We sell radio gear for model aircraft online under our own brand. We need a slim micro digital servo for thin wings, at a middle price, with few returns.

1. Volume is 100,000 a year. The maker moulds small plastic and metal parts, runs a circuit-board line and assembles by hand. It cannot hob gears finer than module 0.3 or grind bores under 3 mm.
2. It must drop into existing frames: a 23.4 x 9.4 mm cut-out, with 2 mm screws 28.3 mm apart. The screws pass through rubber grommets that need 3.9 mm holes.
3. Wings are shallow. Allow at most 21 mm below the mounting face, 15 mm above it and 35 mm overall length.
4. Mass with the lead is 13 g at most.
5. Customers' horns have a 15-tooth, 3.9 mm spline and an M2 centre screw. A thumb pushes them on with up to 50 N, and they are pulled off by hand.
6. Supply is 4.8 to 6 V from the receiver. A pulse of 1 to 2 ms commands 90 degrees, and longer or shorter pulses up to 60 degrees each way from centre.
7. The lead is at least 170 mm long and fits three 0.64 mm square pins at 2.54 mm pitch. A tug during packing or fitting must not tear its joints.
8. At 6 V we will advertise 0.47 N m at stall, 600 degrees a second, and 1.6 kg held on a 10 mm horn.
9. Customers jam control surfaces and overdrive linkages. A stall at full supply, anywhere or against the end of travel, must neither break the servo nor burn it out.
10. Our service desk must be able to change a gear with a small screwdriver, without soldering.
11. It flies in fair weather. It need not keep out rain.

## Design

**What the wing and the customer ask**

The cut-out leaves a body of 23 x 9 mm with 0.2 mm of room on each side. The load cases are:
- stall: 0.47 N m, or 47 N at a 10 mm horn
- holding: 1.6 kg x 9.81 x 10 mm = 0.16 N m
- a 50 N push along the output
- full stall torque against the end stop.

**Fitting a motor and 266:1 into 9 mm**

1. *The motor stands upright at one end, the output at the other.* A motor lying along the case would need a right-angle mesh, which is harder to set by hand. Upright, the 7 x 12 mm can uses 7 mm of the length. The potentiometer fits under the output, with the board below it.

2. *The motor is coreless.* An iron-core motor costs less, but rotor inertia reaches the output multiplied by 266², so the light cup winding suits a fast servo. It must give 30,000 rpm and 3.1 mN m at 1.7 A. That is hard running for this size.

3. *The train has five meshes on four axes in line.* With walls near 0.7 mm, a wheel can be about 7.3 mm across. The axes lie at x = -6.6, -1.8, 2.7 and 6.975 mm. There are three gaps between them, so a train that goes back and forth has three or five meshes. Three would need 6.4:1 each: a 64-tooth wheel in 7.3 mm has a module near 0.11, and for the same face width the last mesh would see about 2.5 times the root stress. Five meshes give 46/11 x 35/10 x 33/12 x 27/9 x 22/10 = 266:1, with modules rising from 0.15 to 0.3 as the torque rises. A first mesh of 47/10 fits the same axes, but at 299:1 the unloaded motor would give only 603 degrees a second, and starting and gear friction take more than the 3 to spare.

**Teeth that survive a jammed surface**

4. *All wheels are steel.* At stall the last mesh carries 0.47 N m / 3.3 mm = 142 N on a face of 3.5 mm. The root stress is about 380 MPa by estimate, several times what a plastic gear bears. Faces grow from 0.5 mm at the first wheel to 3.5 mm at the last.

5. *Each wheel is moulded in one with its pinion.* Hobbed wheels pressed onto pinions are the usual choice, but four of the five meshes are finer than the maker's hobs. Metal injection moulding in 16MnCr5 makes both sets of teeth and the bore together. The bores cannot be ground, so they are reamed to 0.02 mm of play before hardening, then gauged. The motor pinion is cut from drawn brass pinion wire.

6. *The gears run loose on two fixed pins.* Gears 1 and 3 share a 1 mm pin, gears 2 and 4 a 1.5 mm pin. At stall the upper seat of the thicker pin takes about 130 N. Bending is roughly 130 N x 3.35 mm / 0.33 mm³ = 1,300 MPa, so the pin must be hardened bearing steel. Each pair of gears floats 0.16 mm along its pin.

**Holding the output**

7. *A ball bearing sits above the gear and a bronze bush below.* Their centres are 11.45 mm apart. At stall the mesh puts 152 x 8.35 / 11.45 = 111 N on the upper bearing. The horn can add 47 x 17.05 / 11.45 = 70 N. A plain bush there, at a friction of 0.1 and 2 mm radius, would eat 181 x 0.1 x 2 = 36 N mm, 8% of the torque. A 4 x 7 x 2 mm ball bearing avoids that, and it fills the tower. But 181 N exceeds its static rating of about 110 N, and even a short stall can dent the races. This stays open: a second one above it needs a taller tower, for which 1.8 mm is left.

8. *Thrust has its own faces.* A push goes through a heel onto the bush: 50 N / 2.3 mm² = 22 MPa. A pull goes through a 4.6 mm shoulder to the ball bearing.

9. *The end stop is in the case.* A lug under the output gear meets two posts at 75 degrees, outside the commanded 60. At stall it presses with 0.47 N m / 2.83 mm = 166 N on 1.35 x 3.05 mm, or 40 MPa on glass-filled nylon. The potentiometer has 210 degrees of travel, so it never becomes the stop.

10. *The potentiometer carries no gear load.* A D key under the output pushes into its hollow shaft with a finger's force. The output lifts out by hand and goes back in only one way.

**A case that opens for service**

11. *The case has three pieces in PA6-GF30.* A two-piece case would still need a separate plate to carry the gears above the motor. Here the middle case has a deck: gears above, motor and potentiometer below. The top cover carries the ears and the bearing tower. Six 1 x 8 mm screws close the case, four above and two below. Welding would be cheaper but would stop repairs.

12. *The ears are 1.7 mm thick,* with 3.9 mm holes that open outward by 2.6 mm, so grommets slide in.

**Current, wires and the lead**

13. *Firmware protects the motor.* At 1.7 A the winding makes 1.7² x 3.2 ohm = 9.2 W. After half a second without motion the controller cuts back to 0.33 A, or 0.35 W. That still gives 3.1 x 0.33 / 1.7 x 265.7 = 160 N mm, enough to hold the rated load, and gear friction helps. At 0.3 A it would be 145 N mm, short of the load's 157.

14. *The board is 13 x 6.9 x 0.8 mm* and lies beside the motor on ledges in the bottom cover. Two motor wires and three potentiometer wires run in loops, so they can be soldered with the cover beside the case.

15. *The lead is 190 mm of three 1.2 mm cores.* Its notch is 1 mm high and pinches them. If they slip, the solder joints take the pull and draw the board against the end wall. A tug must not tear those joints, so if it moves the cores, the notch must be tightened or glued.

**Making**

- Top, middle and bottom case: injection moulded with 0.5 degree draft. In each of the upper two, one mould half forms the axle holes and seats, so mismatch between halves does not shift the axes.
- Gears 1 to 4: metal injection moulded, reamed, tumbled, case-hardened.
- Output gear: metal injection moulded, tapped, hardened, journals ground in one holding, nickel plated.
- Motor pinion: pinion wire faced, drilled, parted off and reamed.
- Board: etched and reflowed, FR4.
- Foam pad, label and inspection sticker: die cut.
- Bought: motor, potentiometer, bearing, bush, pins, screws, and lead with plug.

**Assembly**

1. Press the bush and both pins into the deck.
2. Press the pinion onto the motor. Glue motor and potentiometer in from below, wires on.
3. Drop on greased gears 1, 2, 3 and 4, then the output gear, with potentiometer and lug at mid-travel.
4. Press the bearing into the top cover by its outer ring, lower the cover and drive four screws.
5. Lay board and pad in the bottom cover, solder five wires and the lead, close, and drive two screws.
6. Teach the neutral, test, and apply label and sticker.

For service, four screws free the top cover. The output and gears then lift out in reverse order, with no soldering.

**Check against the brief**

- Frame: met for body (23 x 9 mm), hole pitch (28.3 mm) and grommet holes (3.9 mm). The lead leaves the end wall, so the servo goes in lead end first at a tilt; to be tested in a real frame.
- Room: met. 18.4 of 21 mm below the mounting face including screw heads, 13.2 of 15 mm above, 31.7 of 35 mm long.
- Mass: met at 11.5 of 13 g; weigh the first samples.
- Horn: spline and M2 thread met; 50 N push met at 22 MPa, of about 50 that the bush bears at rest. Pulling off loads a small ball bearing endwise; to be tested. If it dents, the pull needs its own thrust face.
- Supply, pulse and travel: 60 degrees each way is met inside the stops; pulse response to be tested at both voltages.
- Lead: length (190 mm for 170) and plug (2.54 mm pitch) met; tug to be tested.
- Stall torque: to be tested. The train must pass 0.47 / (0.0031 x 266) = 57%; I estimate 65%.
- Speed: to be tested. 30,000 rpm / 266 gives 677 degrees a second with the motor unloaded, and about 677 x (1 - 0.15 / 1.7) = 617 at the 0.15 A that I estimate for running free. Starting time comes on top, to be measured; if speed falls short, the motor needs a faster winding.
- Holding 1.6 kg: 160 N mm against 157 before friction helps; holding and heating to be tested with a warm motor, and the current raised if the horn sinks.
- Jamming: open at the ball bearing (point 7), the rest to be tested. If the train does pass 65%, stall reaches 0.0031 x 266 x 0.65 = 0.54 N m, and the stall loads above rise by 14%, which takes the thicker pin to about 1,500 MPa. The ball bearing is the weak spot, and the tower wall round it thins to about 0.6 mm beside two screw heads. That wall, and the winding's heat from 9.2 W x 0.5 s = 4.6 J a jam, have to be worked out before release.
- Gear change: met for the five steel gears. Missed for the brass pinion, which is pressed onto a glued and soldered motor. A question to the buyer, to be answered before release: may the service desk exchange the whole servo when this pinion fails? Otherwise the motor needs a clamp and a plug, which the model doesn't have; room for both has still to be found.
- Weather: met; there are no seals.
- Price: not costed.
- Volume: not shown; mould cavities and assembly hours for 100,000 a year are still to be reckoned.
- Few returns: not shown; wear and repeated stalls need an endurance run.

design.py (build123d, millimetres) builds the pieces and their assembly, and ends with product, the parts list, where each made piece names the folder of its shop programs. Its other words: bodies: what moves as one, the first standing still; joins: how the copies of a body hold; joints: a tree, each at 0 in the pose drawn; couples: gears, screws, belts and cables; cables: drawn only; order: each copy with the way it comes from, and how far; show: about six seconds of the product at work; stands: false if it is held, hung or bolted down; mounted: what a wall, door or bench holds; yearly: how many are made in a year; spec: the ratings, loads, sizes and flows of such a product; drives: what moves each axis; tools: tool points with their payload.

FILE: design.py
"""Slim micro digital servo: coreless motor, five spur meshes, potentiometer feedback."""
import math
from collections import namedtuple
from itertools import accumulate

from build123d import *


# Case. Heights count from the upper seam, unless they say otherwise.
LENGTH, WIDTH, CORNER_R, DRAFT = 23, 9, 1, 0.5
BOTTOM_H, MIDDLE_H, TOP_H = 4.8, 12.9, 5.5
TOP_EDGE_R, BASE_EDGE_R, STEP_EDGE_R, CAP_EDGE_R, BLEND_R = 0.25, 0.4, 0.25, 0.3, 0.4
WALL, BASE_WALL, WEB, ROOF, DECK, DECK_SINK, INSIDE_R = 1.4, 0.8, 0.8, 1, 1.4, 2.5, 0.2
FLOOR, END_FLOOR, END_FLOOR_X, END_FLOOR_Y = 0.8, 1.2, 8.8, -1.5
SKIRT, LIP_H, LIP_W, LIP_PLAY, LEAD_IN, PEG_PLAY, PEG_TAPER = 0.8, 0.7, 0.8, 0.03, 0.15, 0.05, 8
POST_LIP_L, SIDE_LIP_X, RIM_TAPER = 2.6, 5, 30
EAR_SPAN, EAR_W, EAR_T, EAR_Z, EAR_R, EAR_EDGE_R = 31.7, 7.8, 1.7, 0.5, 0.5, 0.15
EAR_PITCH, EAR_HOLE_D, EAR_MOUTH = 28.3, 3.9, 2.6  # takes a servo grommet for a 2 mm screw
TOWER_D, STEP_Z, CAP_D, TOWER_Z = 8.7, 9.2, 7.9, 10.8
LOBE_D, RIB_W, RIB_END_X, SHAFT_HOLE_D = 5.7, 2.3, -0.4, 4.3
TOWER_BORE, LOBE_BORE = 7.2, 4.1
LABEL_X, LABEL_L, LABEL_W, LABEL_R, LABEL_T, LABEL_GAP = 5.4, 6.4, 7, 0.5, 0.1, 0.1
STICKER_L, STICKER_W = 10, 7
DIMPLE_X, DIMPLE_D, DIMPLE_H, GATE_D = 9.6, 1.7, 0.3, 0.8
NOTCH_W, NOTCH_H = 3.7, 1

# Case screws
SCREW_X, SCREW_Y, SCREW_SINK, SEAT_D = 10.5, 3.5, 0.6, 2.2
TOP_SCREW_Y = SCREW_Y - 0.2  # set in, so that glass-filled nylon fills the top cover's corners
SCREW_D, HEAD_D, HEAD_H, HEAD_R = 1, 1.9, 0.83, 0.35
CROSS_L, CROSS_W, CROSS_H, CROSS_ANGLE = 1.4, 0.3, 0.55, 50
SCREW_L, POINT_L, CLEAR_D, PILOT_D, TIP_ROOM = 8, 0.39, 1.1, 0.8, 0.6
BOSS_D, TOP_BOSS_D, BOSS_CLEAR, HEAD_CLEAR = 2.1, 2.7, 0.2, 0.05
TOP_SCREWS = [(sx * SCREW_X, sy * TOP_SCREW_Y) for sx in (-1, 1) for sy in (-1, 1)]
BOTTOM_SCREWS = [(s * SCREW_X, s * SCREW_Y) for s in (-1, 1)]
PEGS = [(x, -y) for x, y in BOTTOM_SCREWS]

# Gear train 46/11 x 35/10 x 33/12 x 27/9 x 22/10 = 266 : 1
# Shift and addendum are in modules; one gear of each mesh is thinned by the backlash.
# The hob begins at module 0.3, so each wheel is moulded in one with its pinion
Teeth = namedtuple("Teeth", "module count shift addendum thinned width")
PRESSURE_ANGLE = 20
FOOT_DEPTH, FOOT_KNEE = 0.5, 0.24  # the root's rounding: its least depth in modules, and how far it fills the corner
END_PLAY, WHEEL_GAP, TIP_CLEAR, COLLAR_H, EDGE_BREAK = 0.08, 0.35, 0.15, 0.1, 0.1
MOTOR_PINION = Teeth(0.15, 11, 0.4, 1, 0, 1.5)
WHEELS = {1: Teeth(0.15, 46, -0.4, 1, 0.03, 0.5), 2: Teeth(0.2, 35, -0.35, 1, 0.03, 0.6),
          3: Teeth(0.2, 33, -0.6, 1, 0, 1), 4: Teeth(0.25, 27, -0.35, 0.95, 0.02, 2.1)}
OUTPUT = Teeth(0.3, 22, -0.3, 0.9, 0, 3.5)
PINION_EXTRA = WHEEL_GAP + COLLAR_H  # a pinion spans the gap under the next wheel, and stands proud of it
PINIONS = {1: Teeth(0.2, 10, 0.35, 0.95, 0, WHEELS[2].width + PINION_EXTRA),
           2: Teeth(0.2, 12, 0.6, 0.8, 0.02, WHEELS[3].width + PINION_EXTRA),
           3: Teeth(0.25, 9, 0.35, 0.95, 0, WHEELS[4].width + PINION_EXTRA),
           4: Teeth(0.3, 10, 0.3, 0.95, 0.02, OUTPUT.width + PINION_EXTRA)}
COLLAR_D = {1: 1.6, 2: 2.1, 3: 1.7, 4: 2.3}

# Axes, all on the centre line. One mould half forms a piece's axle holes and seats, and is tuned to hold them to 0.02.
# Gears 1 and 3 share the first pin, gears 2 and 4 the idler pin
OUTPUT_X = -6.6
IDLER_X = OUTPUT_X + OUTPUT.module * (OUTPUT.count + PINIONS[4].count) / 2
FIRST_X = IDLER_X + WHEELS[4].module * (WHEELS[4].count + PINIONS[3].count) / 2
MOTOR_X = FIRST_X + WHEELS[1].module * (WHEELS[1].count + MOTOR_PINION.count) / 2
GEAR_X = {1: FIRST_X, 2: IDLER_X, 3: FIRST_X, 4: IDLER_X}
IDLER_PIN_D, IDLER_PIN_L, IDLER_PIN_Z = 1.5, 14, -4.4
FIRST_PIN_D, FIRST_PIN_L, FIRST_PIN_Z = 1, 8.5, -3.8
PIN_BOSS_D, THRUST_D, THRUST_H, CRADLE_REACH, PIN_PLAY = 3.1, 2, 0.15, 0.45, 0.01
IDLER_PRESS, FIRST_PRESS = 0.015, 0.01  # what the nylon bears; the pins are captive between blind holes
BORE_PLAY = 0.02  # the bores run in grease; too small to hone, they are reamed before hardening
GEAR_BORE = {n: (FIRST_PIN_D if x == FIRST_X else IDLER_PIN_D) + BORE_PLAY for n, x in GEAR_X.items()}
# Undersides of the wheels, and last of the output gear
*WHEEL_ZS, OUTPUT_Z = accumulate((wheel.width + WHEEL_GAP for wheel in WHEELS.values()), initial=THRUST_H - DECK_SINK)
WHEEL_Z = dict(zip(WHEELS, WHEEL_ZS))

# Output: 15-tooth 3.9 mm micro servo spline (A15T), tapped M2 for the horn screw
SPLINE_D, SPLINE_ROOT_D, SPLINE_TEETH, SPLINE_Z, SPLINE_CHAMFER = 3.9, 3.4, 15, 13.7, 0.3
SPLINE_ROOT_HALF, SPLINE_TIP_HALF = 10.5, 2.5  # degrees from the middle of a tooth
HORN_SCREW_D, HORN_CORE_D, HORN_SINK_D = 2, 1.6, 2.2
HORN_THREAD_L, HORN_HOLE_L = 4, 5
BEARING_D, BEARING_OD, BEARING_W, INNER_RING_D = 4, 7, 2, 4.8  # MR74
BEARING_Z = OUTPUT_Z + OUTPUT.width + WHEEL_GAP
CAGE_D, CAGE_SINK, RING_GAP = 6.1, 0.15, 0.03
JOURNAL_D, SEAT_PRESS, SHOULDER_D, RELIEF_D, OUTPUT_FLOAT = 3.99, 0.03, 4.6, 5.4, 0.1
BUSH_D, BUSH_OD, BUSH_L, BUSH_PRESS, BUSH_Z = 2, 4, 2, 0.03, WHEEL_Z[1]  # the lower bearing and its face
FOOT_D, STEM_D, KEY_D, KEY_FLAT, KEY_L, KEY_PRESS = 1.98, 2.1, 1.8, 0.55, 2.5, 0.01
HEEL_R, HEEL_HALF, LUG_R, LUG_HALF, LUG_ROOT_H, STOP_ANGLE = 2, 55, 3.5, 15, 1, 75
TRAVEL, SPEED, RATED_TORQUE, STALL_TORQUE = 60, 600, 0.16, 0.47  # degrees each way, degrees a second, N m at 6 V

# Motor and potentiometer
MOTOR_D, MOTOR_L, MOTOR_Z, NOSE_D, NOSE_H, MOTOR_SHAFT_D = 7, 12, -DECK_SINK - DECK, 2.4, 0.5, 0.8
MOTOR_CAP_D, MOTOR_CAP_H, CAN_WALL, CAN_R = 6.6, 1.5, 0.4, 0.3
MAGNET_D, MAGNET_L, AIR_GAP, COMMUTATOR_H, ROTOR_PLAY = 5, 8.5, 0.1, 1, 0.02
SLEEVE_Z, SLEEVE_X, GLUE_GAP, PILOT_PLAY = -10, 4.1, 0.1, 0.02
PINION_PRESS = 0.01
MOTOR_PINION_BORE = MOTOR_SHAFT_D - PINION_PRESS
MOTOR_PINION_Z = WHEEL_Z[1] + (WHEELS[1].width - MOTOR_PINION.width) / 2
POT_D, POT_H, POT_FLAT, POT_FLAT_PLAY, POT_EDGE, SPIGOT_D, SPIGOT_H = 6.8, 3, 3, 0.03, 0.3, 3.3, 0.5
POT_LUG_X, POT_LUG_T, POT_LUG_W, POT_LUG_L, POT_LUG_PITCH = -2.4, 0.25, 0.8, 1.5, 1.4
POT_SHAFT_D, POT_SHAFT_PLAY, POT_DISC_D, POT_DISC_T = 2.7, 0.1, 5, 0.8

# Board, parts downward, and the pad under the motor; heights from the base
BOARD_X, BOARD_L, BOARD_W, BOARD_T, BOARD_R, BOARD_KEY, BOARD_Z, BOARD_PLAY = -3.9, 13, 6.9, 0.8, 0.5, 1.6, 2.3, 0.2
LEDGE_XS, LEDGE_W, LEDGE_REACH, KEEPER_GAP, END_STOP_GAP, BOARD_LEAD_IN = (-7.6, 1.2), 0.8, 0.4, 5.2, 4.8, 0.3
PAD_X, PAD_L, PAD_W, PAD_R, PAD_T = 6.5, 4, 5, 0.5, 1.5
LEAD_PAD_X, POT_PAD_X, POT_PAD_Y, MOTOR_PAD_X, MOTOR_PAD_Y = -7.9, -4.9, -0.9, -0.2, 1.15
LEAD_PAD_PITCH, WIRE_PAD_PITCH = 1.3, 1
WIRE_D, LOOP_R, MOTOR_LOOP_X, POT_LOOP_X, MOTOR_WIRE_H, MOTOR_WIRE_RISE = 0.5, 1.6, -4, 0.6, 0.95, 30

# Lead with a three-way JR plug for 0.64 mm square pins at 2.54 mm; the inside of the plug
CORE_D, HEADER_PIN, PLUG_PITCH = 1.2, 0.64, 2.54
PLUG_L, PLUG_W, PLUG_T, PLUG_KEY, GRIP_L, GRIP_T = 14, 7.9, 2.6, 0.5, 4.6, 3.4
CONTACT_W, CONTACT_L, PLUG_NOSE, PLUG_MOUTH = 1.7, 11, 0.8, 1
WINDOW_X, WINDOW_L, WINDOW_W, LANCE_L, LANCE_W = 5.5, 5.4, 1.9, 3.2, 1.2
PLUG_AT, PLUG_TURN = (-27, -30), -30

SLOPE = math.tan(math.radians(DRAFT))
BASE_Z = HEAD_H - SCREW_SINK  # the heads of the bottom screws touch the floor
SEAM_Z = BASE_Z + BOTTOM_H + MIDDLE_H
LOWER_SEAM_INSET = MIDDLE_H * SLOPE
CEILING_Z = TOP_H - ROOF
FIRST_BOSS_Z = WHEEL_Z[4] + WHEELS[4].width + WHEEL_GAP
KEY_Z = BUSH_Z - BUSH_L - EDGE_BREAK
POT_Z = BUSH_Z - BUSH_L - WEB
RIB_X = OUTPUT_X + POT_FLAT + POT_FLAT_PLAY + WEB / 2
UPWARD = (Align.CENTER, Align.CENTER, Align.MIN)
DOWNWARD = (Align.CENTER, Align.CENTER, Align.MAX)
FORWARD = (Align.MIN, Align.CENTER, Align.CENTER)


def level(z):
    return Plane.XY.offset(z)


def polar(r, degrees):
    return r * math.cos(math.radians(degrees)), r * math.sin(math.radians(degrees))


def tip_d(t):
    return t.module * (t.count + 2 * t.addendum + 2 * t.shift)


def root_d(t):
    return t.module * (t.count - 2.5 + 2 * t.shift)


def wheel_room_r(n):
    return tip_d(WHEELS[n]) / 2 + TIP_CLEAR


def case_outline(inset=0.0):
    """The plan of the case, drawn in from its size at the upper seam."""
    with BuildSketch(mode=Mode.PRIVATE) as plan:
        RectangleRounded(LENGTH - 2 * inset, WIDTH - 2 * inset, max(CORNER_R - inset, 1.5 * INSIDE_R))
    return plan.sketch


def toothed_face(curves, count, turn=0.0):
    """Teeth round the origin, the first at `turn`. Curves are lines or arcs of (radius, angle), from mid-gap to tip."""
    edges = []
    for k in range(count):
        middle = turn + 360 * k / count
        tip_r, tip_half = curves[-1][-1]
        mirrored = [[(r, -a) for r, a in curve] for curve in curves]
        for curve in [*curves, *mirrored, [(tip_r, tip_half), (tip_r, 0), (tip_r, -tip_half)]]:
            points = [polar(r, middle + a) for r, a in curve]
            edges.append(Edge.make_line(*points) if len(points) == 2 else Edge.make_three_point_arc(*points))
    face = Face(Wire(edges))
    return face if face.normal_at().Z > 0 else -face


def gear_face(t, turn=0.0):
    """Involute teeth with a fully rounded root."""
    angle = math.radians(PRESSURE_ANGLE)
    base_r, root_r, tip_r = t.module * t.count / 2 * math.cos(angle), root_d(t) / 2, tip_d(t) / 2
    at_pitch = (math.pi / 2 + 2 * t.shift * math.tan(angle) - t.thinned / t.module) / t.count

    def half(r):
        roll = math.acos(min(base_r / r, 1))
        return math.degrees(at_pitch + math.tan(angle) - angle - math.tan(roll) + roll)

    start_r, gap = max(base_r, root_r + FOOT_DEPTH * t.module), 180 / t.count
    flank = [(r, half(r)) for r in (start_r, (start_r + tip_r) / 2, tip_r)]
    knee = (root_r + FOOT_KNEE * (start_r - root_r), half(start_r) + FOOT_KNEE * (gap - half(start_r)))
    return toothed_face([[(root_r, gap), knee, flank[0]], flank], t.count, turn)


def fan(r, half):
    """A slice of a circle that opens toward -x, by `half` degrees to each side."""
    with BuildSketch(mode=Mode.PRIVATE) as face:
        with BuildLine():
            ThreePointArc(polar(r, 180 - half), polar(r, 180), polar(r, 180 + half))
            Polyline(polar(r, 180 + half), (0, 0), polar(r, 180 - half))
        make_face()
    return face.sketch


def d_face(d, flat):
    """A round with one flat, which looks toward +x at that distance from the centre."""
    with BuildSketch(mode=Mode.PRIVATE) as face:
        Circle(d / 2)
        with Locations((flat, 0)):
            Rectangle(d, d, align=(Align.MIN, Align.CENTER), mode=Mode.SUBTRACT)
    return face.sketch


def screw_seats(places):
    """Pockets for the screw heads, open toward their corners."""
    with BuildSketch(mode=Mode.PRIVATE) as seats:
        with Locations(*[(x + math.copysign(SEAT_D / 2, x), y + math.copysign(SEAT_D / 2, y)) for x, y in places]):
            RectangleRounded(2 * SEAT_D, 2 * SEAT_D, SEAT_D / 2)
    return seats.sketch


def mounting_ears():
    with BuildPart() as ears:
        with BuildSketch(level(EAR_Z)):
            RectangleRounded(EAR_SPAN, EAR_W, EAR_R)
        extrude(amount=EAR_T, taper=DRAFT)
        fillet(ears.edges().group_by(Axis.Z)[-1], EAR_EDGE_R)
        with BuildSketch(level(EAR_Z)):
            with GridLocations(EAR_PITCH, 0, 2, 1):
                Circle(EAR_HOLE_D / 2)
            with GridLocations(EAR_SPAN, 0, 2, 1):
                Rectangle(EAR_SPAN - EAR_PITCH, EAR_MOUTH)
        extrude(amount=EAR_T, taper=-DRAFT, mode=Mode.SUBTRACT)
    return ears.part


def tower_tier(diameter, side, z0, z1, edge_r):
    """A round over the output, blended into the outline `side`, which reaches over the idler pin."""
    with BuildPart() as tier:
        with BuildSketch(level(z0)) as plan:
            add(side)
            with Locations((OUTPUT_X, 0)):
                Circle(diameter / 2)
            fillet(plan.vertices().filter_by_position(Axis.X, OUTPUT_X, IDLER_X), BLEND_R)
        extrude(amount=z1 - z0)
        draft(tier.faces().sort_by(Axis.Z)[1:-1], level(z0), DRAFT)
        fillet(tier.edges().group_by(Axis.Z)[-1], edge_r)
    return tier.part


def top_cover_outside():
    with BuildSketch() as lobe, Locations((IDLER_X, 0)):  # over the last pinion
        Circle(LOBE_D / 2)
    with BuildSketch() as rib, Locations(((OUTPUT_X + RIB_END_X) / 2, 0)):  # over the idler pin
        SlotOverall(RIB_END_X - OUTPUT_X, RIB_W)
    tower = tower_tier(TOWER_D, lobe.sketch, CEILING_Z, STEP_Z, STEP_EDGE_R)
    cap, ears = tower_tier(CAP_D, rib.sketch, STEP_Z, TOWER_Z, CAP_EDGE_R), mounting_ears()
    with BuildPart() as cover:
        extrude(case_outline(), TOP_H, taper=DRAFT)
        fillet(cover.edges().group_by(Axis.Z)[-1], TOP_EDGE_R)
        with BuildSketch(level(TOP_H)):
            add(screw_seats(TOP_SCREWS))
        extrude(amount=-SCREW_SINK, mode=Mode.SUBTRACT)
        add([tower, cap, ears])
        with BuildSketch(level(TOP_H - SCREW_SINK)):  # reliefs let the screw heads pass the tower
            with Locations(*TOP_SCREWS):
                Circle(HEAD_D / 2 + HEAD_CLEAR)
        extrude(amount=STEP_Z, taper=-DRAFT, mode=Mode.SUBTRACT)
    return cover.part


def gear_room():
    """The hollow of the top cover, with its bosses left standing."""
    with BuildPart() as room:
        with BuildSketch():
            add(case_outline(WALL))
            with Locations(*TOP_SCREWS):
                Circle(TOP_BOSS_D / 2, mode=Mode.SUBTRACT)
        extrude(amount=CEILING_Z, taper=DRAFT)
        fillet(room.edges().group_by(Axis.Z)[-1], INSIDE_R)
        with BuildSketch():  # the skirt fits over the lips of the middle case
            add(case_outline(SKIRT))
            with Locations(*TOP_SCREWS):
                Circle(TOP_BOSS_D / 2, mode=Mode.SUBTRACT)
        extrude(amount=LIP_H + EDGE_BREAK)
        for n in (3, 4):  # the walls thin beside the wheels
            with BuildSketch(level(WHEEL_Z[n] + WHEELS[n].width + 2 * WHEEL_GAP)):
                with Locations((GEAR_X[n], 0)):
                    Circle(wheel_room_r(n) - LIP_PLAY)
            extrude(amount=-WHEEL_Z[n] - WHEELS[n].width - 2 * WHEEL_GAP, taper=-DRAFT)
        with BuildSketch(level(CEILING_Z)):
            with Locations((OUTPUT_X, 0)):
                Circle(TOWER_BORE / 2)
        extrude(amount=-CEILING_Z, taper=-DRAFT)
        with BuildSketch(level(CEILING_Z)):  # boss of the first pin
            with Locations((FIRST_X, 0)):
                Circle(PIN_BOSS_D / 2)
        extrude(amount=FIRST_BOSS_Z - CEILING_Z, taper=DRAFT, mode=Mode.SUBTRACT)
        with BuildSketch(level(CEILING_Z)):
            with Locations((OUTPUT_X, 0)):
                Circle(TOWER_BORE / 2)
            with Locations((IDLER_X, 0)):
                Circle(LOBE_BORE / 2)
        extrude(amount=BEARING_Z - CEILING_Z, taper=DRAFT)
        with Locations((OUTPUT_X, 0, BEARING_Z)):  # MR74 seat; its shoulder clears the inner ring
            Cylinder((BEARING_OD - SEAT_PRESS) / 2, BEARING_W, align=UPWARD)
            Cone((BEARING_OD + EDGE_BREAK) / 2, (BEARING_OD - SEAT_PRESS) / 2, 2 * LEAD_IN, align=UPWARD)
            Cylinder(RELIEF_D / 2, BEARING_W + EDGE_BREAK, align=UPWARD)
        for x, d, mouth, end in ((IDLER_X, IDLER_PIN_D, BEARING_Z, IDLER_PIN_Z + IDLER_PIN_L),
                                 (FIRST_X, FIRST_PIN_D, FIRST_BOSS_Z, FIRST_PIN_Z + FIRST_PIN_L)):
            with Locations((x, 0, mouth)):
                Cylinder((d + PIN_PLAY) / 2, end + EDGE_BREAK - mouth, align=UPWARD)
                Cone(d / 2 + EDGE_BREAK, (d + PIN_PLAY) / 2, LEAD_IN, align=UPWARD)
    return room.part


def make_top_cover():
    outside, room = top_cover_outside(), gear_room()
    with BuildPart() as cover:
        add(outside)
        add(room, mode=Mode.SUBTRACT)
        with Locations((OUTPUT_X, 0, TOWER_Z)):
            Cylinder(SHAFT_HOLE_D / 2, TOWER_Z - BEARING_Z, align=DOWNWARD, mode=Mode.SUBTRACT)
        with Locations(level(TOP_H - SCREW_SINK)), Locations(*TOP_SCREWS):
            Cylinder(CLEAR_D / 2, TOP_H, align=DOWNWARD, mode=Mode.SUBTRACT)
        with BuildSketch(level(TOP_H)):
            with Locations((LABEL_X, 0)):
                RectangleRounded(LABEL_L, LABEL_W, LABEL_R)
        extrude(amount=-LABEL_T, mode=Mode.SUBTRACT)
        with Locations((DIMPLE_X, 0, TOP_H)):
            Cone(DIMPLE_D / 2 - DIMPLE_H, DIMPLE_D / 2, DIMPLE_H, align=DOWNWARD, mode=Mode.SUBTRACT)
        with Locations((DIMPLE_X, 0, TOP_H - DIMPLE_H)):  # only a pip: this cover is gated at an ear
            Cylinder(GATE_D / 2, DIMPLE_H / 2, align=UPWARD)
    return cover.part


def motor_room():
    """The hollow of the middle case, open downward."""
    motor_r = (MOTOR_D + GLUE_GAP) / 2
    with BuildPart() as room:
        with BuildSketch(level(-MIDDLE_H)):
            add(case_outline(LOWER_SEAM_INSET + WALL))
            with Locations(*BOTTOM_SCREWS, *PEGS):
                Circle(BOSS_D / 2, mode=Mode.SUBTRACT)
        extrude(amount=MIDDLE_H + MOTOR_Z, taper=DRAFT)
        fillet(room.edges().group_by(Axis.Z)[-1], INSIDE_R)
        with BuildSketch(level(MOTOR_Z)):  # sleeve round the motor
            with Locations((MOTOR_X, 0)):
                Circle(motor_r + WEB)
            with Locations((SLEEVE_X, 0)):
                Rectangle(LENGTH, WIDTH, align=(Align.MIN, Align.CENTER))
        extrude(amount=SLEEVE_Z - MOTOR_Z, taper=DRAFT, mode=Mode.SUBTRACT)
        with BuildSketch(level(MOTOR_Z)):  # the deck thickens under the bush and both pins
            with Locations((RIB_X, 0)):
                Rectangle(LENGTH, WIDTH, align=(Align.MAX, Align.CENTER))
            with Locations((FIRST_X, 0), (IDLER_X, 0)):
                Circle(PIN_BOSS_D / 2)
        extrude(amount=POT_Z - MOTOR_Z, taper=DRAFT, mode=Mode.SUBTRACT)
        with BuildSketch(level(POT_Z)):  # pocket of the potentiometer
            with Locations((OUTPUT_X, 0)):
                Circle((POT_D + GLUE_GAP) / 2)
        extrude(amount=-MIDDLE_H - POT_Z, taper=-DRAFT)
        with BuildSketch(level(MOTOR_Z)):  # rib that keys it
            with Locations((RIB_X, 0)):
                Rectangle(WEB, WIDTH)
        extrude(amount=POT_Z - POT_H - MOTOR_Z, taper=DRAFT, mode=Mode.SUBTRACT)
        with BuildSketch(level(MOTOR_Z)):
            with Locations((MOTOR_X, 0)):
                Circle(motor_r)
        extrude(amount=-MIDDLE_H - MOTOR_Z, taper=-DRAFT)
        fillet(room.faces().group_by(Axis.Z)[-1].sort_by(Axis.X)[-1].edges(), INSIDE_R)
    return room.part


def gear_well():
    """The deck lies below the upper seam. Two posts stand in the well, between the swing of the lug and wheel 2."""
    with BuildPart() as well:
        with BuildSketch():
            add(case_outline(SKIRT + LIP_PLAY + LIP_W))
            with Locations(*TOP_SCREWS):
                Circle(BOSS_D / 2 + BOSS_CLEAR, mode=Mode.SUBTRACT)
            with Locations((IDLER_X, 0)):
                Rectangle(LENGTH, WIDTH, align=(Align.MAX, Align.CENTER), mode=Mode.SUBTRACT)
            for n in (1, 2):
                with Locations((GEAR_X[n], 0)):
                    Circle(wheel_room_r(n))
            with Locations((OUTPUT_X, 0)):
                Circle(HEEL_R + TIP_CLEAR)
                add(fan(TOWER_BORE / 2, STOP_ANGLE + LUG_HALF))
        plan = well.pending_faces[0]
        extrude(amount=-DECK_SINK, taper=DRAFT)
        extrude(plan, LIP_H)
    return well.part


def case_lips():
    """They locate the top cover: at both ends, beside the motor, and on the posts beside the output."""
    with BuildPart() as lips:
        extrude(case_outline(SKIRT + LIP_PLAY), LIP_H)
        chamfer(lips.edges().group_by(Axis.Z)[-1], LEAD_IN)
        with BuildSketch():
            Rectangle(LENGTH, 2 * (TOP_SCREW_Y - TOP_BOSS_D / 2 - BOSS_CLEAR))
            for x, length in ((OUTPUT_X, POST_LIP_L), (SIDE_LIP_X, SCREW_X - TOP_BOSS_D / 2 - BOSS_CLEAR - SIDE_LIP_X)):
                with Locations((x, 0)):
                    Rectangle(length, WIDTH, align=(Align.MIN, Align.CENTER))
        extrude(amount=LIP_H, mode=Mode.INTERSECT)
    return lips.part


def make_middle_case():
    room, well, lips = motor_room(), gear_well(), case_lips()
    with BuildPart() as case:
        extrude(case_outline(), -MIDDLE_H, taper=DRAFT)
        add(lips)
        add([room, well], mode=Mode.SUBTRACT)
        with BuildSketch(level(-MIDDLE_H)):  # pegs that locate the bottom cover, in the corners without screws
            with Locations(*PEGS):
                Circle(BOSS_D / 2)
            add(case_outline(LOWER_SEAM_INSET + BASE_WALL + PEG_PLAY), mode=Mode.INTERSECT)
        extrude(amount=-LIP_H, taper=PEG_TAPER)
        with BuildSketch(level(MOTOR_Z)):  # the rib runs on down both walls and keeps the board on its ledges
            with Locations((RIB_X, 0)):
                Rectangle(WEB, WIDTH - WALL)
                Rectangle(WEB, KEEPER_GAP, mode=Mode.SUBTRACT)
        extrude(amount=-MIDDLE_H - MOTOR_Z, taper=DRAFT)
        with BuildSketch(level(-MIDDLE_H)):
            with Locations((RIB_X, 0)):
                Rectangle(WEB - 2 * LOWER_SEAM_INSET, BOARD_W)
                Rectangle(WEB, KEEPER_GAP + 2 * LOWER_SEAM_INSET, mode=Mode.SUBTRACT)
        extrude(amount=BOARD_Z + BOARD_T + BOARD_PLAY - BOTTOM_H)
        with Locations((FIRST_X, 0, -DECK_SINK)):  # gear 1 stands on this boss
            Cylinder(THRUST_D / 2, THRUST_H, align=UPWARD)
        with BuildSketch(level(-DECK_SINK)):  # gear 2 stands on this one, which is open toward wheel 1
            with Locations((IDLER_X, 0)):
                add(d_face(PIN_BOSS_D, CRADLE_REACH))
        extrude(amount=WHEEL_Z[2] + DECK_SINK, taper=DRAFT)
        for x, d, mouth, end in ((IDLER_X, IDLER_PIN_D - IDLER_PRESS, WHEEL_Z[2], IDLER_PIN_Z),
                                 (FIRST_X, FIRST_PIN_D - FIRST_PRESS, WHEEL_Z[1], FIRST_PIN_Z),
                                 (OUTPUT_X, BUSH_OD - BUSH_PRESS, -DECK_SINK, BUSH_Z - BUSH_L)):
            with Locations((x, 0, mouth)):
                Cylinder(d / 2, mouth - end, align=DOWNWARD, mode=Mode.SUBTRACT)
                Cone(d / 2, d / 2 + EDGE_BREAK, LEAD_IN, align=DOWNWARD, mode=Mode.SUBTRACT)
        for x, d, z in ((OUTPUT_X, SPIGOT_D, POT_Z), (MOTOR_X, NOSE_D, MOTOR_Z)):  # pilots of potentiometer and motor
            with Locations((x, 0, z)):
                Cylinder((d + PILOT_PLAY) / 2, -z, align=UPWARD, mode=Mode.SUBTRACT)
                Cone(d / 2 + LEAD_IN, (d + PILOT_PLAY) / 2, LEAD_IN, align=UPWARD, mode=Mode.SUBTRACT)
        with Locations(*TOP_SCREWS):
            Cylinder(PILOT_D / 2, SCREW_L + TIP_ROOM + SCREW_SINK - TOP_H, align=DOWNWARD, mode=Mode.SUBTRACT)
        with Locations(level(-MIDDLE_H)), Locations(*BOTTOM_SCREWS):
            Cylinder(PILOT_D / 2, SCREW_L + TIP_ROOM + SCREW_SINK - BOTTOM_H, align=UPWARD, mode=Mode.SUBTRACT)
    return case.part


def board_stops():
    """Stops with lead-ins, which keep the board off the motor. The end wall takes a pull on the lead."""
    with BuildPart() as stops:
        with BuildSketch(level(FLOOR)):
            with Locations((BOARD_X + BOARD_L / 2 + BOARD_PLAY + LEDGE_W / 2, 0)):
                Rectangle(LEDGE_W, WIDTH)
                Rectangle(LEDGE_W, END_STOP_GAP, mode=Mode.SUBTRACT)
        extrude(amount=BOARD_Z + BOARD_T + BOARD_LEAD_IN - FLOOR)
        chamfer(stops.edges().group_by(Axis.Z)[-1].group_by(Axis.X)[0], BOARD_LEAD_IN)
    return stops.part


def board_room():
    """The hollow of the bottom cover, with the ledges and stops that hold the board."""
    stops = board_stops()
    with BuildPart() as room:
        with BuildSketch(level(BOTTOM_H)):
            add(case_outline(LOWER_SEAM_INSET + BASE_WALL))
        extrude(amount=FLOOR - BOTTOM_H, taper=DRAFT)
        fillet(room.edges().group_by(Axis.Z)[0], INSIDE_R)
        with BuildSketch(level(BOTTOM_H)):  # lead-in for the board and the pegs
            add(case_outline(LOWER_SEAM_INSET + BASE_WALL - LEAD_IN))
        extrude(amount=-2 * LEAD_IN, taper=RIM_TAPER)
        with BuildSketch(level(FLOOR)):  # a thicker floor behind the screw seats and the gate
            Rectangle(LENGTH, WIDTH)
            Rectangle(2 * END_FLOOR_X, WIDTH, mode=Mode.SUBTRACT)
            with Locations((0, END_FLOOR_Y)):  # but not under the board's large capacitor
                Rectangle(LENGTH, WIDTH, align=(Align.MAX, Align.MIN), mode=Mode.SUBTRACT)
        extrude(amount=END_FLOOR - FLOOR, mode=Mode.SUBTRACT)
        with BuildSketch(level(FLOOR)):
            with Locations(*BOTTOM_SCREWS):
                Circle(BOSS_D / 2)
        extrude(amount=BOTTOM_H - FLOOR, taper=DRAFT, mode=Mode.SUBTRACT)
        with BuildSketch(level(FLOOR)):
            with Locations(*[(x, 0) for x in LEDGE_XS]), GridLocations(0, BOARD_W, 1, 2):
                Rectangle(LEDGE_W, 2 * LEDGE_REACH)
        extrude(amount=BOARD_Z - FLOOR, mode=Mode.SUBTRACT)
        add(stops, mode=Mode.SUBTRACT)
    return room.part


def make_bottom_cover():
    room = board_room()
    with BuildPart() as cover:
        with BuildSketch(level(BOTTOM_H)):
            add(case_outline(LOWER_SEAM_INSET))
        extrude(amount=-BOTTOM_H, taper=DRAFT)
        fillet(cover.edges().group_by(Axis.Z)[0], BASE_EDGE_R)
        add(room, mode=Mode.SUBTRACT)
        with Locations((-LENGTH / 2, 0, BOTTOM_H)):  # the notch pinches the lead
            Box(4 * BASE_WALL, NOTCH_W, NOTCH_H, align=DOWNWARD, mode=Mode.SUBTRACT)
        extrude(screw_seats(BOTTOM_SCREWS), SCREW_SINK, mode=Mode.SUBTRACT)
        with Locations(*BOTTOM_SCREWS):
            Cylinder(CLEAR_D / 2, BOTTOM_H, align=UPWARD, mode=Mode.SUBTRACT)
        with Locations((DIMPLE_X, 0)):
            Cone(DIMPLE_D / 2, DIMPLE_D / 2 - DIMPLE_H, DIMPLE_H, align=UPWARD, mode=Mode.SUBTRACT)
            Cylinder(GATE_D / 2, DIMPLE_H, align=UPWARD)
    return cover.part


def make_output_gear(stock=0.0, tapped=True):
    """Spline, gear, stop lug and both journals in one, with `stock` on these for grinding.
    Its origin lies on its axis, at the upper seam."""
    teeth = gear_face(OUTPUT, 180 / OUTPUT.count)
    foot = (SPLINE_ROOT_D / 2, SPLINE_ROOT_HALF)
    spline = toothed_face([[(SPLINE_ROOT_D / 2, 180 / SPLINE_TEETH), foot], [foot, (SPLINE_D / 2, SPLINE_TIP_HALF)]],
                          SPLINE_TEETH)
    with BuildPart() as gear:
        with BuildSketch(level(TOWER_Z)):
            add(spline)
        extrude(amount=SPLINE_Z - TOWER_Z)
        with BuildSketch(Plane.XZ):  # lead-in for the horn
            Polygon((SPLINE_D / 2 - SPLINE_CHAMFER, SPLINE_Z), (SPLINE_D, SPLINE_Z),
                    (SPLINE_D, SPLINE_Z - SPLINE_D / 2 - SPLINE_CHAMFER), align=None)
        revolve(axis=Axis.Z, mode=Mode.SUBTRACT)
        with Locations((0, 0, OUTPUT_Z)):  # the journal slips into the MR74; the shoulder takes a pull on the horn
            Cylinder(JOURNAL_D / 2 + stock, TOWER_Z - OUTPUT_Z, align=UPWARD)
            Cylinder(SHOULDER_D / 2, BEARING_Z - OUTPUT_FLOAT - OUTPUT_Z, align=UPWARD)
        with BuildSketch(level(OUTPUT_Z)):
            add(teeth)
        extrude(amount=OUTPUT.width)
        with BuildSketch(level(BUSH_Z)):  # the stem passes wheels 2 and 4; its heel takes a push, on the bush
            Circle(STEM_D / 2)
            add(fan(HEEL_R, HEEL_HALF))
            add(fan(LUG_R, LUG_HALF))  # the lug grows out of teeth that never come into mesh
        extrude(amount=OUTPUT_Z + LUG_ROOT_H - BUSH_Z)
        with Locations((0, 0, BUSH_Z)):  # the foot runs in the bush
            Cylinder(FOOT_D / 2 + stock, BUSH_Z - KEY_Z, align=DOWNWARD)
        with BuildSketch(level(KEY_Z)):  # the key turns the potentiometer
            add(d_face(KEY_D, KEY_FLAT))
        extrude(amount=-KEY_L)
        chamfer(gear.edges().group_by(Axis.Z)[0], 2 * LEAD_IN)
        with Locations((0, 0, SPLINE_Z)):
            Cone(HORN_CORE_D / 2, HORN_SINK_D / 2, (HORN_SINK_D - HORN_CORE_D) / 2, align=DOWNWARD, mode=Mode.SUBTRACT)
            if tapped:
                Cylinder(HORN_CORE_D / 2, HORN_HOLE_L, align=DOWNWARD, mode=Mode.SUBTRACT)
                Cylinder(HORN_SCREW_D / 2, HORN_THREAD_L, align=DOWNWARD, mode=Mode.SUBTRACT)
    return gear.part


def gear_height(n):
    """The collars of gears 1 and 2 end under the next gear on their pin, those of 3 and 4 under the top cover."""
    return WHEELS[n].width + WHEELS.get(n + 1, OUTPUT).width + 2 * WHEEL_GAP - END_PLAY


def compound_gear(n, stock=0.0):
    """Wheel, pinion and thrust collar in one, with `stock` in the bore for reaming.
    A gap of the wheel faces the pinion that drives it, and a tooth of the pinion the wheel that it drives."""
    wheel, pinion, bore_r = WHEELS[n], PINIONS[n], GEAR_BORE[n] / 2
    driver = 0 if GEAR_X.get(n - 1, MOTOR_X) > GEAR_X[n] else 180
    driven = 0 if GEAR_X.get(n + 1, OUTPUT_X) > GEAR_X[n] else 180
    wheel_teeth, pinion_teeth = gear_face(wheel, driver + 180 / wheel.count), gear_face(pinion, driven)
    with BuildPart() as gear:
        extrude(wheel_teeth, wheel.width)
        with BuildSketch(level(wheel.width)):
            add(pinion_teeth)
        extrude(amount=pinion.width)
        Cylinder(COLLAR_D[n] / 2, gear_height(n), align=UPWARD)
        Hole(bore_r - stock)
        Cone(bore_r + EDGE_BREAK, EDGE_BREAK, bore_r, align=UPWARD, mode=Mode.SUBTRACT)  # lead-in for the pin
    return gear.part


def make_gear_1():
    return compound_gear(1)


def make_gear_2():
    return compound_gear(2)


def make_gear_3():
    return compound_gear(3)


def make_gear_4():
    return compound_gear(4)


def make_motor_pinion():
    teeth = gear_face(MOTOR_PINION, 180)  # a tooth faces gear 1
    with BuildPart() as pinion:
        extrude(teeth, MOTOR_PINION.width)
        Hole(MOTOR_PINION_BORE / 2)
    return pinion.part


def make_board():
    with BuildPart() as board:
        with BuildSketch() as plan:
            Rectangle(BOARD_L, BOARD_W)
            keyed = plan.vertices().group_by(Axis.X)[0].sort_by(Axis.Y)[-1]  # this corner clears a screw boss
            fillet(plan.vertices() - [keyed], BOARD_R)
            chamfer(plan.vertices().sort_by_distance(keyed)[0], BOARD_KEY)
        extrude(amount=BOARD_T)
    return board.part


def make_insulating_pad():
    with BuildPart() as pad:
        with BuildSketch():
            RectangleRounded(PAD_L, PAD_W, PAD_R)
        extrude(amount=PAD_T)
    return pad.part


def make_label():
    with BuildPart() as label:
        with BuildSketch():
            RectangleRounded(LABEL_L - 2 * LABEL_GAP, LABEL_W - 2 * LABEL_GAP, LABEL_R)
        extrude(amount=LABEL_T)
    return label.part


def make_inspection_sticker():
    with BuildPart() as sticker:
        with BuildSketch():
            Ellipse(STICKER_L / 2, STICKER_W / 2)
        extrude(amount=LABEL_T)
    return sticker.part


def make_motor():
    """Drawn can, end cap and the magnet that stands inside the winding."""
    with BuildPart() as motor:
        Cylinder(MOTOR_D / 2, MOTOR_L - MOTOR_CAP_H, align=DOWNWARD)
        fillet(motor.edges().group_by(Axis.Z)[-1], CAN_R)
        Cylinder(MOTOR_CAP_D / 2, MOTOR_L, align=DOWNWARD)
        Cylinder(NOSE_D / 2, NOSE_H, align=UPWARD)
        with Locations((0, 0, -CAN_WALL)):
            Cylinder(MOTOR_D / 2 - CAN_WALL, MOTOR_L - MOTOR_CAP_H - CAN_WALL, align=DOWNWARD, mode=Mode.SUBTRACT)
            Cylinder(MAGNET_D / 2, MAGNET_L, align=DOWNWARD)
        with Locations((0, 0, NOSE_H)):
            Cylinder((MOTOR_SHAFT_D + ROTOR_PLAY) / 2, MOTOR_L, align=DOWNWARD, mode=Mode.SUBTRACT)
    return motor.part


def make_motor_rotor():
    """Shaft and the ironless cup winding."""
    cup_z = MOTOR_CAP_H + 2 * AIR_GAP - MOTOR_L
    with BuildPart() as rotor:
        with Locations((0, 0, cup_z)):
            Cylinder(MOTOR_D / 2 - CAN_WALL - AIR_GAP, MAGNET_L, align=UPWARD)
        with Locations((0, 0, cup_z + COMMUTATOR_H)):
            Cylinder(MAGNET_D / 2 + AIR_GAP, MAGNET_L, align=UPWARD, mode=Mode.SUBTRACT)
        Cylinder(MOTOR_SHAFT_D / 2, MOTOR_PINION_Z + MOTOR_PINION.width - MOTOR_Z, align=UPWARD)
        Cylinder(MOTOR_SHAFT_D / 2, MOTOR_L - 2 * NOSE_H, align=DOWNWARD)
        chamfer(rotor.edges().group_by(Axis.Z)[-1], EDGE_BREAK)
    return rotor.part


def make_potentiometer():
    with BuildPart() as pot:
        extrude(d_face(POT_D, POT_FLAT), -POT_H)
        chamfer(pot.edges().group_by(Axis.Z)[-1], POT_EDGE)
        Cylinder(SPIGOT_D / 2, SPIGOT_H, align=UPWARD)
        with Locations((POT_LUG_X, 0, -POT_H)), GridLocations(0, POT_LUG_PITCH, 1, 3):
            Box(POT_LUG_T, POT_LUG_W, POT_LUG_L, align=DOWNWARD)
        Hole((POT_SHAFT_D + POT_SHAFT_PLAY) / 2)
        with Locations((0, 0, -POT_H / 2)):
            Cylinder(POT_DISC_D / 2 + POT_SHAFT_PLAY, POT_DISC_T + POT_SHAFT_PLAY, mode=Mode.SUBTRACT)
    return pot.part


def make_potentiometer_shaft():
    """A hollow plastic shaft with the wiper's disc. It floats in the housing, and grips the key with a finger's push."""
    with BuildPart() as shaft:
        Cylinder(POT_SHAFT_D / 2, POT_H, align=DOWNWARD)
        with Locations((0, 0, -POT_H / 2)):
            Cylinder(POT_DISC_D / 2, POT_DISC_T)
        extrude(d_face(KEY_D - KEY_PRESS, KEY_FLAT - KEY_PRESS / 2), -POT_H, mode=Mode.SUBTRACT)
        Cone(KEY_FLAT, KEY_D / 2 + LEAD_IN, 2 * LEAD_IN, align=DOWNWARD, mode=Mode.SUBTRACT)
    return shaft.part


def make_output_bush():
    with BuildPart() as bush:
        Cylinder(BUSH_OD / 2, BUSH_L, align=DOWNWARD)
        Hole(BUSH_D / 2)
        chamfer(bush.edges().filter_by(GeomType.CIRCLE), EDGE_BREAK)
    return bush.part


def make_bearing_inner():
    with BuildPart() as ring:
        Cylinder(INNER_RING_D / 2, BEARING_W, align=UPWARD)
        Hole(BEARING_D / 2)
    return ring.part


def make_bearing_outer():
    with BuildPart() as ring:
        Cylinder(BEARING_OD / 2, BEARING_W, align=UPWARD)
        chamfer(ring.edges().filter_by(GeomType.CIRCLE), EDGE_BREAK)
        Hole(INNER_RING_D / 2 + RING_GAP)
        for z in (0, BEARING_W):
            with Locations((0, 0, z)):
                Cylinder(CAGE_D / 2, 2 * CAGE_SINK, mode=Mode.SUBTRACT)
    return ring.part


def dowel(d, length):
    with BuildPart() as pin:
        Cylinder(d / 2, length, align=UPWARD)
        chamfer(pin.edges().filter_by(GeomType.CIRCLE), d / 10)
    return pin.part


def make_idler_pin():
    return dowel(IDLER_PIN_D, IDLER_PIN_L)


def make_first_pin():
    return dowel(FIRST_PIN_D, FIRST_PIN_L)


def make_case_screw():
    with BuildPart() as screw:
        Cylinder(HEAD_D / 2, HEAD_H, align=UPWARD)
        fillet(screw.edges().group_by(Axis.Z)[-1], HEAD_R)
        Cylinder(SCREW_D / 2, SCREW_L, align=DOWNWARD)
        chamfer(screw.edges().group_by(Axis.Z)[0], POINT_L)
        for plane in (Plane.XZ, Plane.YZ):  # cross recess
            with BuildSketch(plane):
                with Locations((0, HEAD_H)):
                    Trapezoid(CROSS_L, CROSS_H, CROSS_ANGLE, rotation=180, align=(Align.CENTER, Align.MIN))
            extrude(amount=CROSS_W / 2, both=True, mode=Mode.SUBTRACT)
    return screw.part


def make_plug_housing():
    """The lead enters at x = 0."""
    with BuildPart() as plug:
        Box(PLUG_L, PLUG_W, PLUG_T, align=FORWARD)
        with Locations((0, 0, (PLUG_T - GRIP_T) / 2)):  # the grip stands proud of the keyed face
            Box(GRIP_L, PLUG_W, GRIP_T, align=FORWARD)
        keyed = plug.edges().filter_by(Axis.X).filter_by_position(Axis.Z, -GRIP_T, 0)
        chamfer(keyed, PLUG_KEY)
        with GridLocations(0, PLUG_PITCH, 1, 3):
            Box(PLUG_L - PLUG_NOSE, CONTACT_W, CONTACT_W, align=FORWARD, mode=Mode.SUBTRACT)
            Box(PLUG_L, PLUG_MOUTH, PLUG_MOUTH, align=FORWARD, mode=Mode.SUBTRACT)
        with BuildSketch(level(PLUG_T / 2)):
            with Locations((WINDOW_X, 0)), GridLocations(0, PLUG_PITCH, 1, 3):
                Rectangle(WINDOW_L, WINDOW_W, align=(Align.MIN, Align.CENTER))
                Rectangle(LANCE_L, LANCE_W, align=(Align.MIN, Align.CENTER), mode=Mode.SUBTRACT)
        extrude(amount=-PLUG_T / 2, mode=Mode.SUBTRACT)
    return plug.part


def make_plug_contact():
    with BuildPart() as contact:
        Box(CONTACT_L, CONTACT_W, CONTACT_W, align=FORWARD)
        with Locations((CONTACT_L / 2, 0)):
            Box(CONTACT_L / 2, HEADER_PIN, HEADER_PIN, align=FORWARD, mode=Mode.SUBTRACT)
    return contact.part


def on_seam(x, z=0.0):
    return Location((x, 0, SEAM_Z + z))

PLUG_PLACE = Location((*PLUG_AT, GRIP_T - PLUG_T / 2), (0, 0, PLUG_TURN))
BOARD_TOP = BASE_Z + BOARD_Z + BOARD_T
CONTACT_X = PLUG_L - PLUG_NOSE - CONTACT_L

if __name__ == "__main__":
    case_screw, plug_contact = make_case_screw(), make_plug_contact()
    assembly = Compound(children=[
        on_seam(0) * make_middle_case(),  # Middle case-1
        on_seam(0) * make_top_cover(),  # Top cover-1
        Location((0, 0, BASE_Z)) * make_bottom_cover(),  # Bottom cover-1
        on_seam(MOTOR_X, MOTOR_Z) * make_motor(),  # Motor-1
        on_seam(MOTOR_X, MOTOR_Z) * make_motor_rotor(),  # Motor rotor-1
        on_seam(MOTOR_X, MOTOR_PINION_Z) * make_motor_pinion(),  # Motor pinion-1
        on_seam(OUTPUT_X, POT_Z) * make_potentiometer(),  # Potentiometer-1
        on_seam(OUTPUT_X, POT_Z) * make_potentiometer_shaft(),  # Potentiometer shaft-1
        on_seam(OUTPUT_X, BUSH_Z) * make_output_bush(),  # Output bush-1
        on_seam(FIRST_X, FIRST_PIN_Z) * make_first_pin(),  # First pin-1
        on_seam(IDLER_X, IDLER_PIN_Z) * make_idler_pin(),  # Idler pin-1
        on_seam(GEAR_X[1], WHEEL_Z[1]) * make_gear_1(),  # Gear 1-1
        on_seam(GEAR_X[2], WHEEL_Z[2]) * make_gear_2(),  # Gear 2-1
        on_seam(GEAR_X[3], WHEEL_Z[3]) * make_gear_3(),  # Gear 3-1
        on_seam(GEAR_X[4], WHEEL_Z[4]) * make_gear_4(),  # Gear 4-1
        on_seam(OUTPUT_X) * make_output_gear(),  # Output gear-1
        on_seam(OUTPUT_X, BEARING_Z) * make_bearing_inner(),  # Bearing inner ring-1
        on_seam(OUTPUT_X, BEARING_Z) * make_bearing_outer(),  # Bearing outer ring-1
        Location((BOARD_X, 0, BOARD_TOP), (180, 0, 0)) * make_board(),  # Board-1
        Location((PAD_X, 0, BASE_Z + FLOOR)) * make_insulating_pad(),  # Insulating pad-1
        on_seam(LABEL_X, TOP_H - LABEL_T) * make_label(),  # Label-1
        Location((0, 0, BASE_Z - LABEL_T)) * make_inspection_sticker(),  # Inspection sticker-1
        *[Location((x, y, SEAM_Z + TOP_H - SCREW_SINK)) * case_screw for x, y in TOP_SCREWS],  # Case screw
        *[Location((x, y, BASE_Z + SCREW_SINK), (180, 0, 0)) * case_screw for x, y in BOTTOM_SCREWS],  # Case screw
        PLUG_PLACE * make_plug_housing(),  # Plug housing-1
        *[PLUG_PLACE * Location((CONTACT_X, k * PLUG_PITCH, 0)) * plug_contact for k in (-1, 0, 1)],  # Plug contact
    ])


def lead_core(k):
    """One of the lead's three cores, from its pad to its contact; k is -1 for black, 0 for red, 1 for white."""
    exit_z = BASE_Z + BOTTOM_H - NOTCH_H / 2
    through = [["case", [LEAD_PAD_X + CORE_D / 2, k * LEAD_PAD_PITCH, BOARD_TOP + CORE_D / 2], BACK],
               ["case", [-LENGTH / 2 + BASE_WALL, k * CORE_D, exit_z], BACK],
               ["case", [-LENGTH / 2 - 1, k * CORE_D, exit_z], BACK]]
    for x, y, z, heading, roll in LEAD_PATH:
        across, up = polar(k * CORE_D, roll)
        dx, dy = polar(across, heading - 90)
        through.append(["case", [x + dx, y + dy, z + up], [*polar(1, heading), 0]])
    for x in (-1, CONTACT_X):
        at = (PLUG_PLACE * Location((x, -k * PLUG_PITCH, 0))).position
        through.append(["case", list(at), [*polar(1, PLUG_TURN), 0]])
    return through


def pot_wire(k):
    """From a lug to its pad, in a loop: it reaches the board while the bottom cover lies beside the case."""
    x, y, pad_z = OUTPUT_X + POT_LUG_X, POT_PAD_Y + k * WIRE_PAD_PITCH, BOARD_TOP + WIRE_D / 2
    return [["case", [x, k * POT_LUG_PITCH, SEAM_Z + POT_Z - POT_H - POT_LUG_L], BELOW],
            ["case", [x + LOOP_R, y, pad_z + 2 * LOOP_R], AHEAD], ["case", [POT_LOOP_X, y, pad_z + 2 * LOOP_R], AHEAD],
            ["case", [POT_LOOP_X + LOOP_R, y, pad_z + LOOP_R], BELOW], ["case", [POT_LOOP_X, y, pad_z], BACK],
            ["case", [POT_PAD_X, y, pad_z], BACK]]


def motor_wire(k):
    """From the end cap to its pad, in a like loop beside the potentiometer's wires."""
    y, pad_z = MOTOR_PAD_Y + k * WIRE_PAD_PITCH / 2, BOARD_TOP + WIRE_D / 2
    cap_x, cap_z = MOTOR_X - math.sqrt((MOTOR_CAP_D / 2) ** 2 - y ** 2), SEAM_Z + MOTOR_Z - MOTOR_L + MOTOR_WIRE_H
    run, rise = polar(1, MOTOR_WIRE_RISE)
    return [["case", [cap_x, y, cap_z], [-run, 0, rise]], ["case", [MOTOR_LOOP_X, y, pad_z + 2 * LOOP_R], BACK],
            ["case", [MOTOR_LOOP_X - LOOP_R, y, pad_z + LOOP_R], BELOW], ["case", [MOTOR_LOOP_X, y, pad_z], AHEAD],
            ["case", [MOTOR_PAD_X, y, pad_z], AHEAD]]


def hinge(name, x, **more):
    return {"name": name, "type": "hinge", "on": "case", "moves": name, "at": [x, 0, SEAM_Z], "axis": [0, 0, 1], **more}


def mesh(follows, drive, pinion_teeth, wheel_teeth, between):
    return {"follows": follows, "drive": drive, "ratio": -wheel_teeth.count / pinion_teeth.count, "between": between}


# The lead's middle core: x, y, z, heading, and how far the flat lead has rolled up on its edge
LEAD_PATH = [(-22, 1.4, 3.6, 166, 10), (-34, 4.6, 2.6, 166, 25), (-47, 8, 2, 167, 40), (-63, 11.5, 1.9, 168, 55),
             (-82, 15.5, 1.9, 170, 70), (-96, 7, 1.9, 250, 90), (-89, -9, 1.9, 325, 80), (-62, -18, 1.6, 346, 40),
             (-39, -24, 1.9, 338, 0)]
MOTOR = "coreless DC motor 7 x 12, 6 V, 3.2 ohm, 30000 rpm, 3.1 mNm at 1.7 A stalled"
POT = "servo potentiometer 5 kOhm, 210 degrees, hollow acetal shaft for a 1.8 mm D key"
BEARING = "ball bearing MR74, open, 4 x 7 x 2"
PLUG = "servo lead 190 mm, 3 x 28 AWG, with three-way JR plug"
CASE = {"material": "PA6-GF30", "finish": "#252527 plastic"}
STEEL = {"material": "case-hardening steel 16MnCr5", "finish": "steel"}
HARD = {"material": "bearing steel 100Cr6", "finish": "steel"}
BRASS = {"material": "brass C360", "finish": "brass"}
ABOVE, BELOW, AHEAD, BACK = [0, 0, 1], [0, 0, -1], [1, 0, 0], [-1, 0, 0]
HORN_R, PAYLOAD_KG = 10, 1.6  # a third of the stall torque, at a usual horn

product = {
    "name": "Slim micro digital servo",
    "yearly": 100000,
    "pieces": {
        "Top cover": {"folder": "top_cover", **CASE},
        "Middle case": {"folder": "middle_case", **CASE},
        "Bottom cover": {"folder": "bottom_cover", **CASE},
        "Output gear": {"folder": "output_gear", **STEEL, "finish": "nickel"},
        "Motor pinion": {"folder": "motor_pinion", **BRASS},
        **{f"Gear {n}": {"folder": f"gear_{n}", **STEEL} for n in WHEELS},
        "Board": {"folder": "board", "material": "FR4", "finish": "green plastic"},
        "Insulating pad": {"folder": "insulating_pad", "material": "foam", "finish": "black foam"},
        "Label": {"folder": "label", "material": "PET", "finish": "#2c2c2e plastic"},
        "Inspection sticker": {"folder": "inspection_sticker", "material": "PET", "finish": "white plastic"},
        "Motor": {"bought": MOTOR, "material": "steel", "finish": "steel", "grams": 2.2},
        "Motor rotor": {"bought": MOTOR, "material": "steel", "finish": "steel", "grams": 0.3},
        "Potentiometer": {"bought": POT, "material": "PBT-GF30", "finish": "black plastic", "grams": 0.2},
        "Potentiometer shaft": {"bought": POT, "material": "acetal (POM)", "finish": "white plastic", "grams": 0.03},
        "Output bush": {"bought": f"oil-filled sintered bronze bush {BUSH_D} x {BUSH_OD} x {BUSH_L}",
                        "material": "sintered bronze", "finish": "bronze"},
        "Bearing inner ring": {"bought": BEARING, **HARD, "grams": 0.08},
        "Bearing outer ring": {"bought": BEARING, **HARD, "grams": 0.17},
        "First pin": {"bought": f"hardened and ground dowel pin {FIRST_PIN_D} x {FIRST_PIN_L}", **HARD},
        "Idler pin": {"bought": f"hardened and ground dowel pin {IDLER_PIN_D} x {IDLER_PIN_L}", **HARD},
        "Case screw": {"bought": "TAPPING 1x8", "finish": "nickel"},
        "Plug housing": {"bought": PLUG, "material": "PA6", "finish": "#252527 plastic", "grams": 0.2},
        "Plug contact": {"bought": PLUG, "material": "phosphor bronze", "finish": "gold", "grams": 0.07},
    },
    "bodies": {
        "case": ["Middle case-1"],
        "output": ["Output gear-1", "Potentiometer shaft-1", "Bearing inner ring-1"],
        **{f"gear {n}": [f"Gear {n}-1"] for n in WHEELS},
        "rotor": ["Motor rotor-1", "Motor pinion-1"],
    },
    "joins": [
        ["Motor-1", "Middle case-1", "glue"],
        ["Potentiometer-1", "Middle case-1", "glue"],
        ["Motor pinion-1", "Motor rotor-1", "press"],
        ["First pin-1", "Middle case-1", "press"],
        ["Idler pin-1", "Middle case-1", "press"],
        ["Bearing outer ring-1", "Top cover-1", "press"],
        ["Output bush-1", "Middle case-1", "press"],
        ["Output gear-1", "Potentiometer shaft-1", "press"],
        ["Insulating pad-1", "Bottom cover-1", "glue"],
        ["Label-1", "Top cover-1", "glue"],
        ["Inspection sticker-1", "Bottom cover-1", "glue"],
    ],
    "joints": [
        # The firmware's range: a pulse of 1 to 2 ms gives 90 degrees of it. The lug meets its posts at STOP_ANGLE.
        hinge("output", OUTPUT_X, range=[-TRAVEL, TRAVEL]),
        *[hinge(f"gear {n}", GEAR_X[n]) for n in (4, 3, 2, 1)],
        hinge("rotor", MOTOR_X),
    ],
    "couples": [
        mesh("gear 4", "output", PINIONS[4], OUTPUT, ["Gear 4-1", "Output gear-1"]),
        *[mesh(f"gear {n}", f"gear {n + 1}", PINIONS[n], WHEELS[n + 1], [f"Gear {n}-1", f"Gear {n + 1}-1"])
          for n in (3, 2, 1)],
        mesh("rotor", "gear 1", MOTOR_PINION, WHEELS[1], ["Motor pinion-1", "Gear 1-1"]),
    ],
    "drives": [{"joint": "output", "by": ["Motor-1", "Motor rotor-1"], "rated": RATED_TORQUE, "peak": STALL_TORQUE,
                "speed": SPEED, "brake": False}],
    # The load acts at the hole of a horn, which the user fits and which is left out
    "tools": [{"on": "Output gear-1", "at": [OUTPUT_X, -HORN_R, SEAM_Z + SPLINE_Z], "payload_kg": PAYLOAD_KG}],
    # Rail VM: 4.8 to 6 V from the receiver, on the lead's red and black cores; 0.15 A running free, 0.5 A lifting the
    # rated load, 0.33 A at most holding it, 1.7 A stalled until the controller cuts back.
    # Rail VDD: 3.3 V, 3 mA, from the regulator U2, for the controller U1 and the potentiometer.
    # Command: the white core, through R1 to input RA1 of U1.
    # Potentiometer: analogue input RA0 of U1, by the black, yellow and red wires to pads RV1.
    # Motor: the bridge Q1 to Q4 (2.9 A), switched from RA4 and RA5 of U1, by the blue and red wires to pads M1.
    # There is no brake, fan or stop button: pulling the plug cuts the drive.
    "cables": [
        *[{"d": CORE_D, "finish": f"{colour} plastic", "through": lead_core(k)}
          for k, colour in ((-1, "black"), (0, "#d8322c"), (1, "white"))],
        *[{"d": WIRE_D, "finish": f"{colour} plastic", "through": pot_wire(k)}
          for k, colour in ((-1, "black"), (0, "yellow"), (1, "red"))],
        *[{"d": WIRE_D, "finish": f"{colour} plastic", "through": motor_wire(k)}
          for k, colour in ((-1, "blue"), (1, "red"))],
    ],
    "order": [
        {"put": ["Middle case-1"]},
        {"put": ["Output bush-1", "First pin-1", "Idler pin-1"], "from": ABOVE, "travel": 8},
        # Motor and potentiometer go in with their wires on, the potentiometer at mid-travel
        {"group": "motor", "steps": [{"put": ["Motor-1", "Motor rotor-1"]},
                                     {"put": ["Motor pinion-1"], "from": ABOVE, "travel": 4}]},
        {"put": ["@motor"], "from": BELOW, "travel": 18},
        {"put": ["Potentiometer-1", "Potentiometer shaft-1"], "from": BELOW, "travel": 14},
        *[{"put": [f"Gear {n}-1"], "from": ABOVE, "travel": 14} for n in WHEELS],
        {"put": ["Output gear-1"], "from": ABOVE, "travel": 18},
        {"group": "top", "steps": [{"put": ["Top cover-1"]},  # the punch bears on the outer ring
                                   {"put": ["Bearing inner ring-1", "Bearing outer ring-1"], "from": BELOW, "travel": 11}]},
        {"put": ["@top"], "from": ABOVE, "travel": 16},
        {"put": [f"Case screw-{k}" for k in (1, 2, 3, 4)], "from": ABOVE, "travel": 12},
        # With the board on its ledges and the cover beside the case, the five wires and the lead are soldered from above
        {"group": "base", "steps": [{"put": ["Bottom cover-1"]},
                                    {"put": ["Board-1", "Insulating pad-1"], "from": ABOVE, "travel": 6}]},
        {"put": ["@base"], "from": BELOW, "travel": 8},
        {"put": ["Case screw-5", "Case screw-6"], "from": BELOW, "travel": 12},
        {"put": ["Label-1"], "from": ABOVE, "travel": 10},
        {"put": ["Inspection sticker-1"], "from": BELOW, "travel": 4},
        {"put": ["Plug housing-1", "Plug contact-1", "Plug contact-2", "Plug contact-3"], "from": ABOVE, "travel": 10},
    ],
    "show": [{"move": {"output": TRAVEL}, "seconds": 1.5}, {"move": {"output": -TRAVEL}, "seconds": 2.5},
             {"move": {"output": 0}, "seconds": 1.5}],
    "stands": False,
    "mounted": ["Top cover-1"],
    "spec": {"grams": 11.5, "volts": 6, "mates": [["Output gear-1", "M2"]],
             "loads": [{"joint": "output", "newton_metres": STALL_TORQUE}]},
}
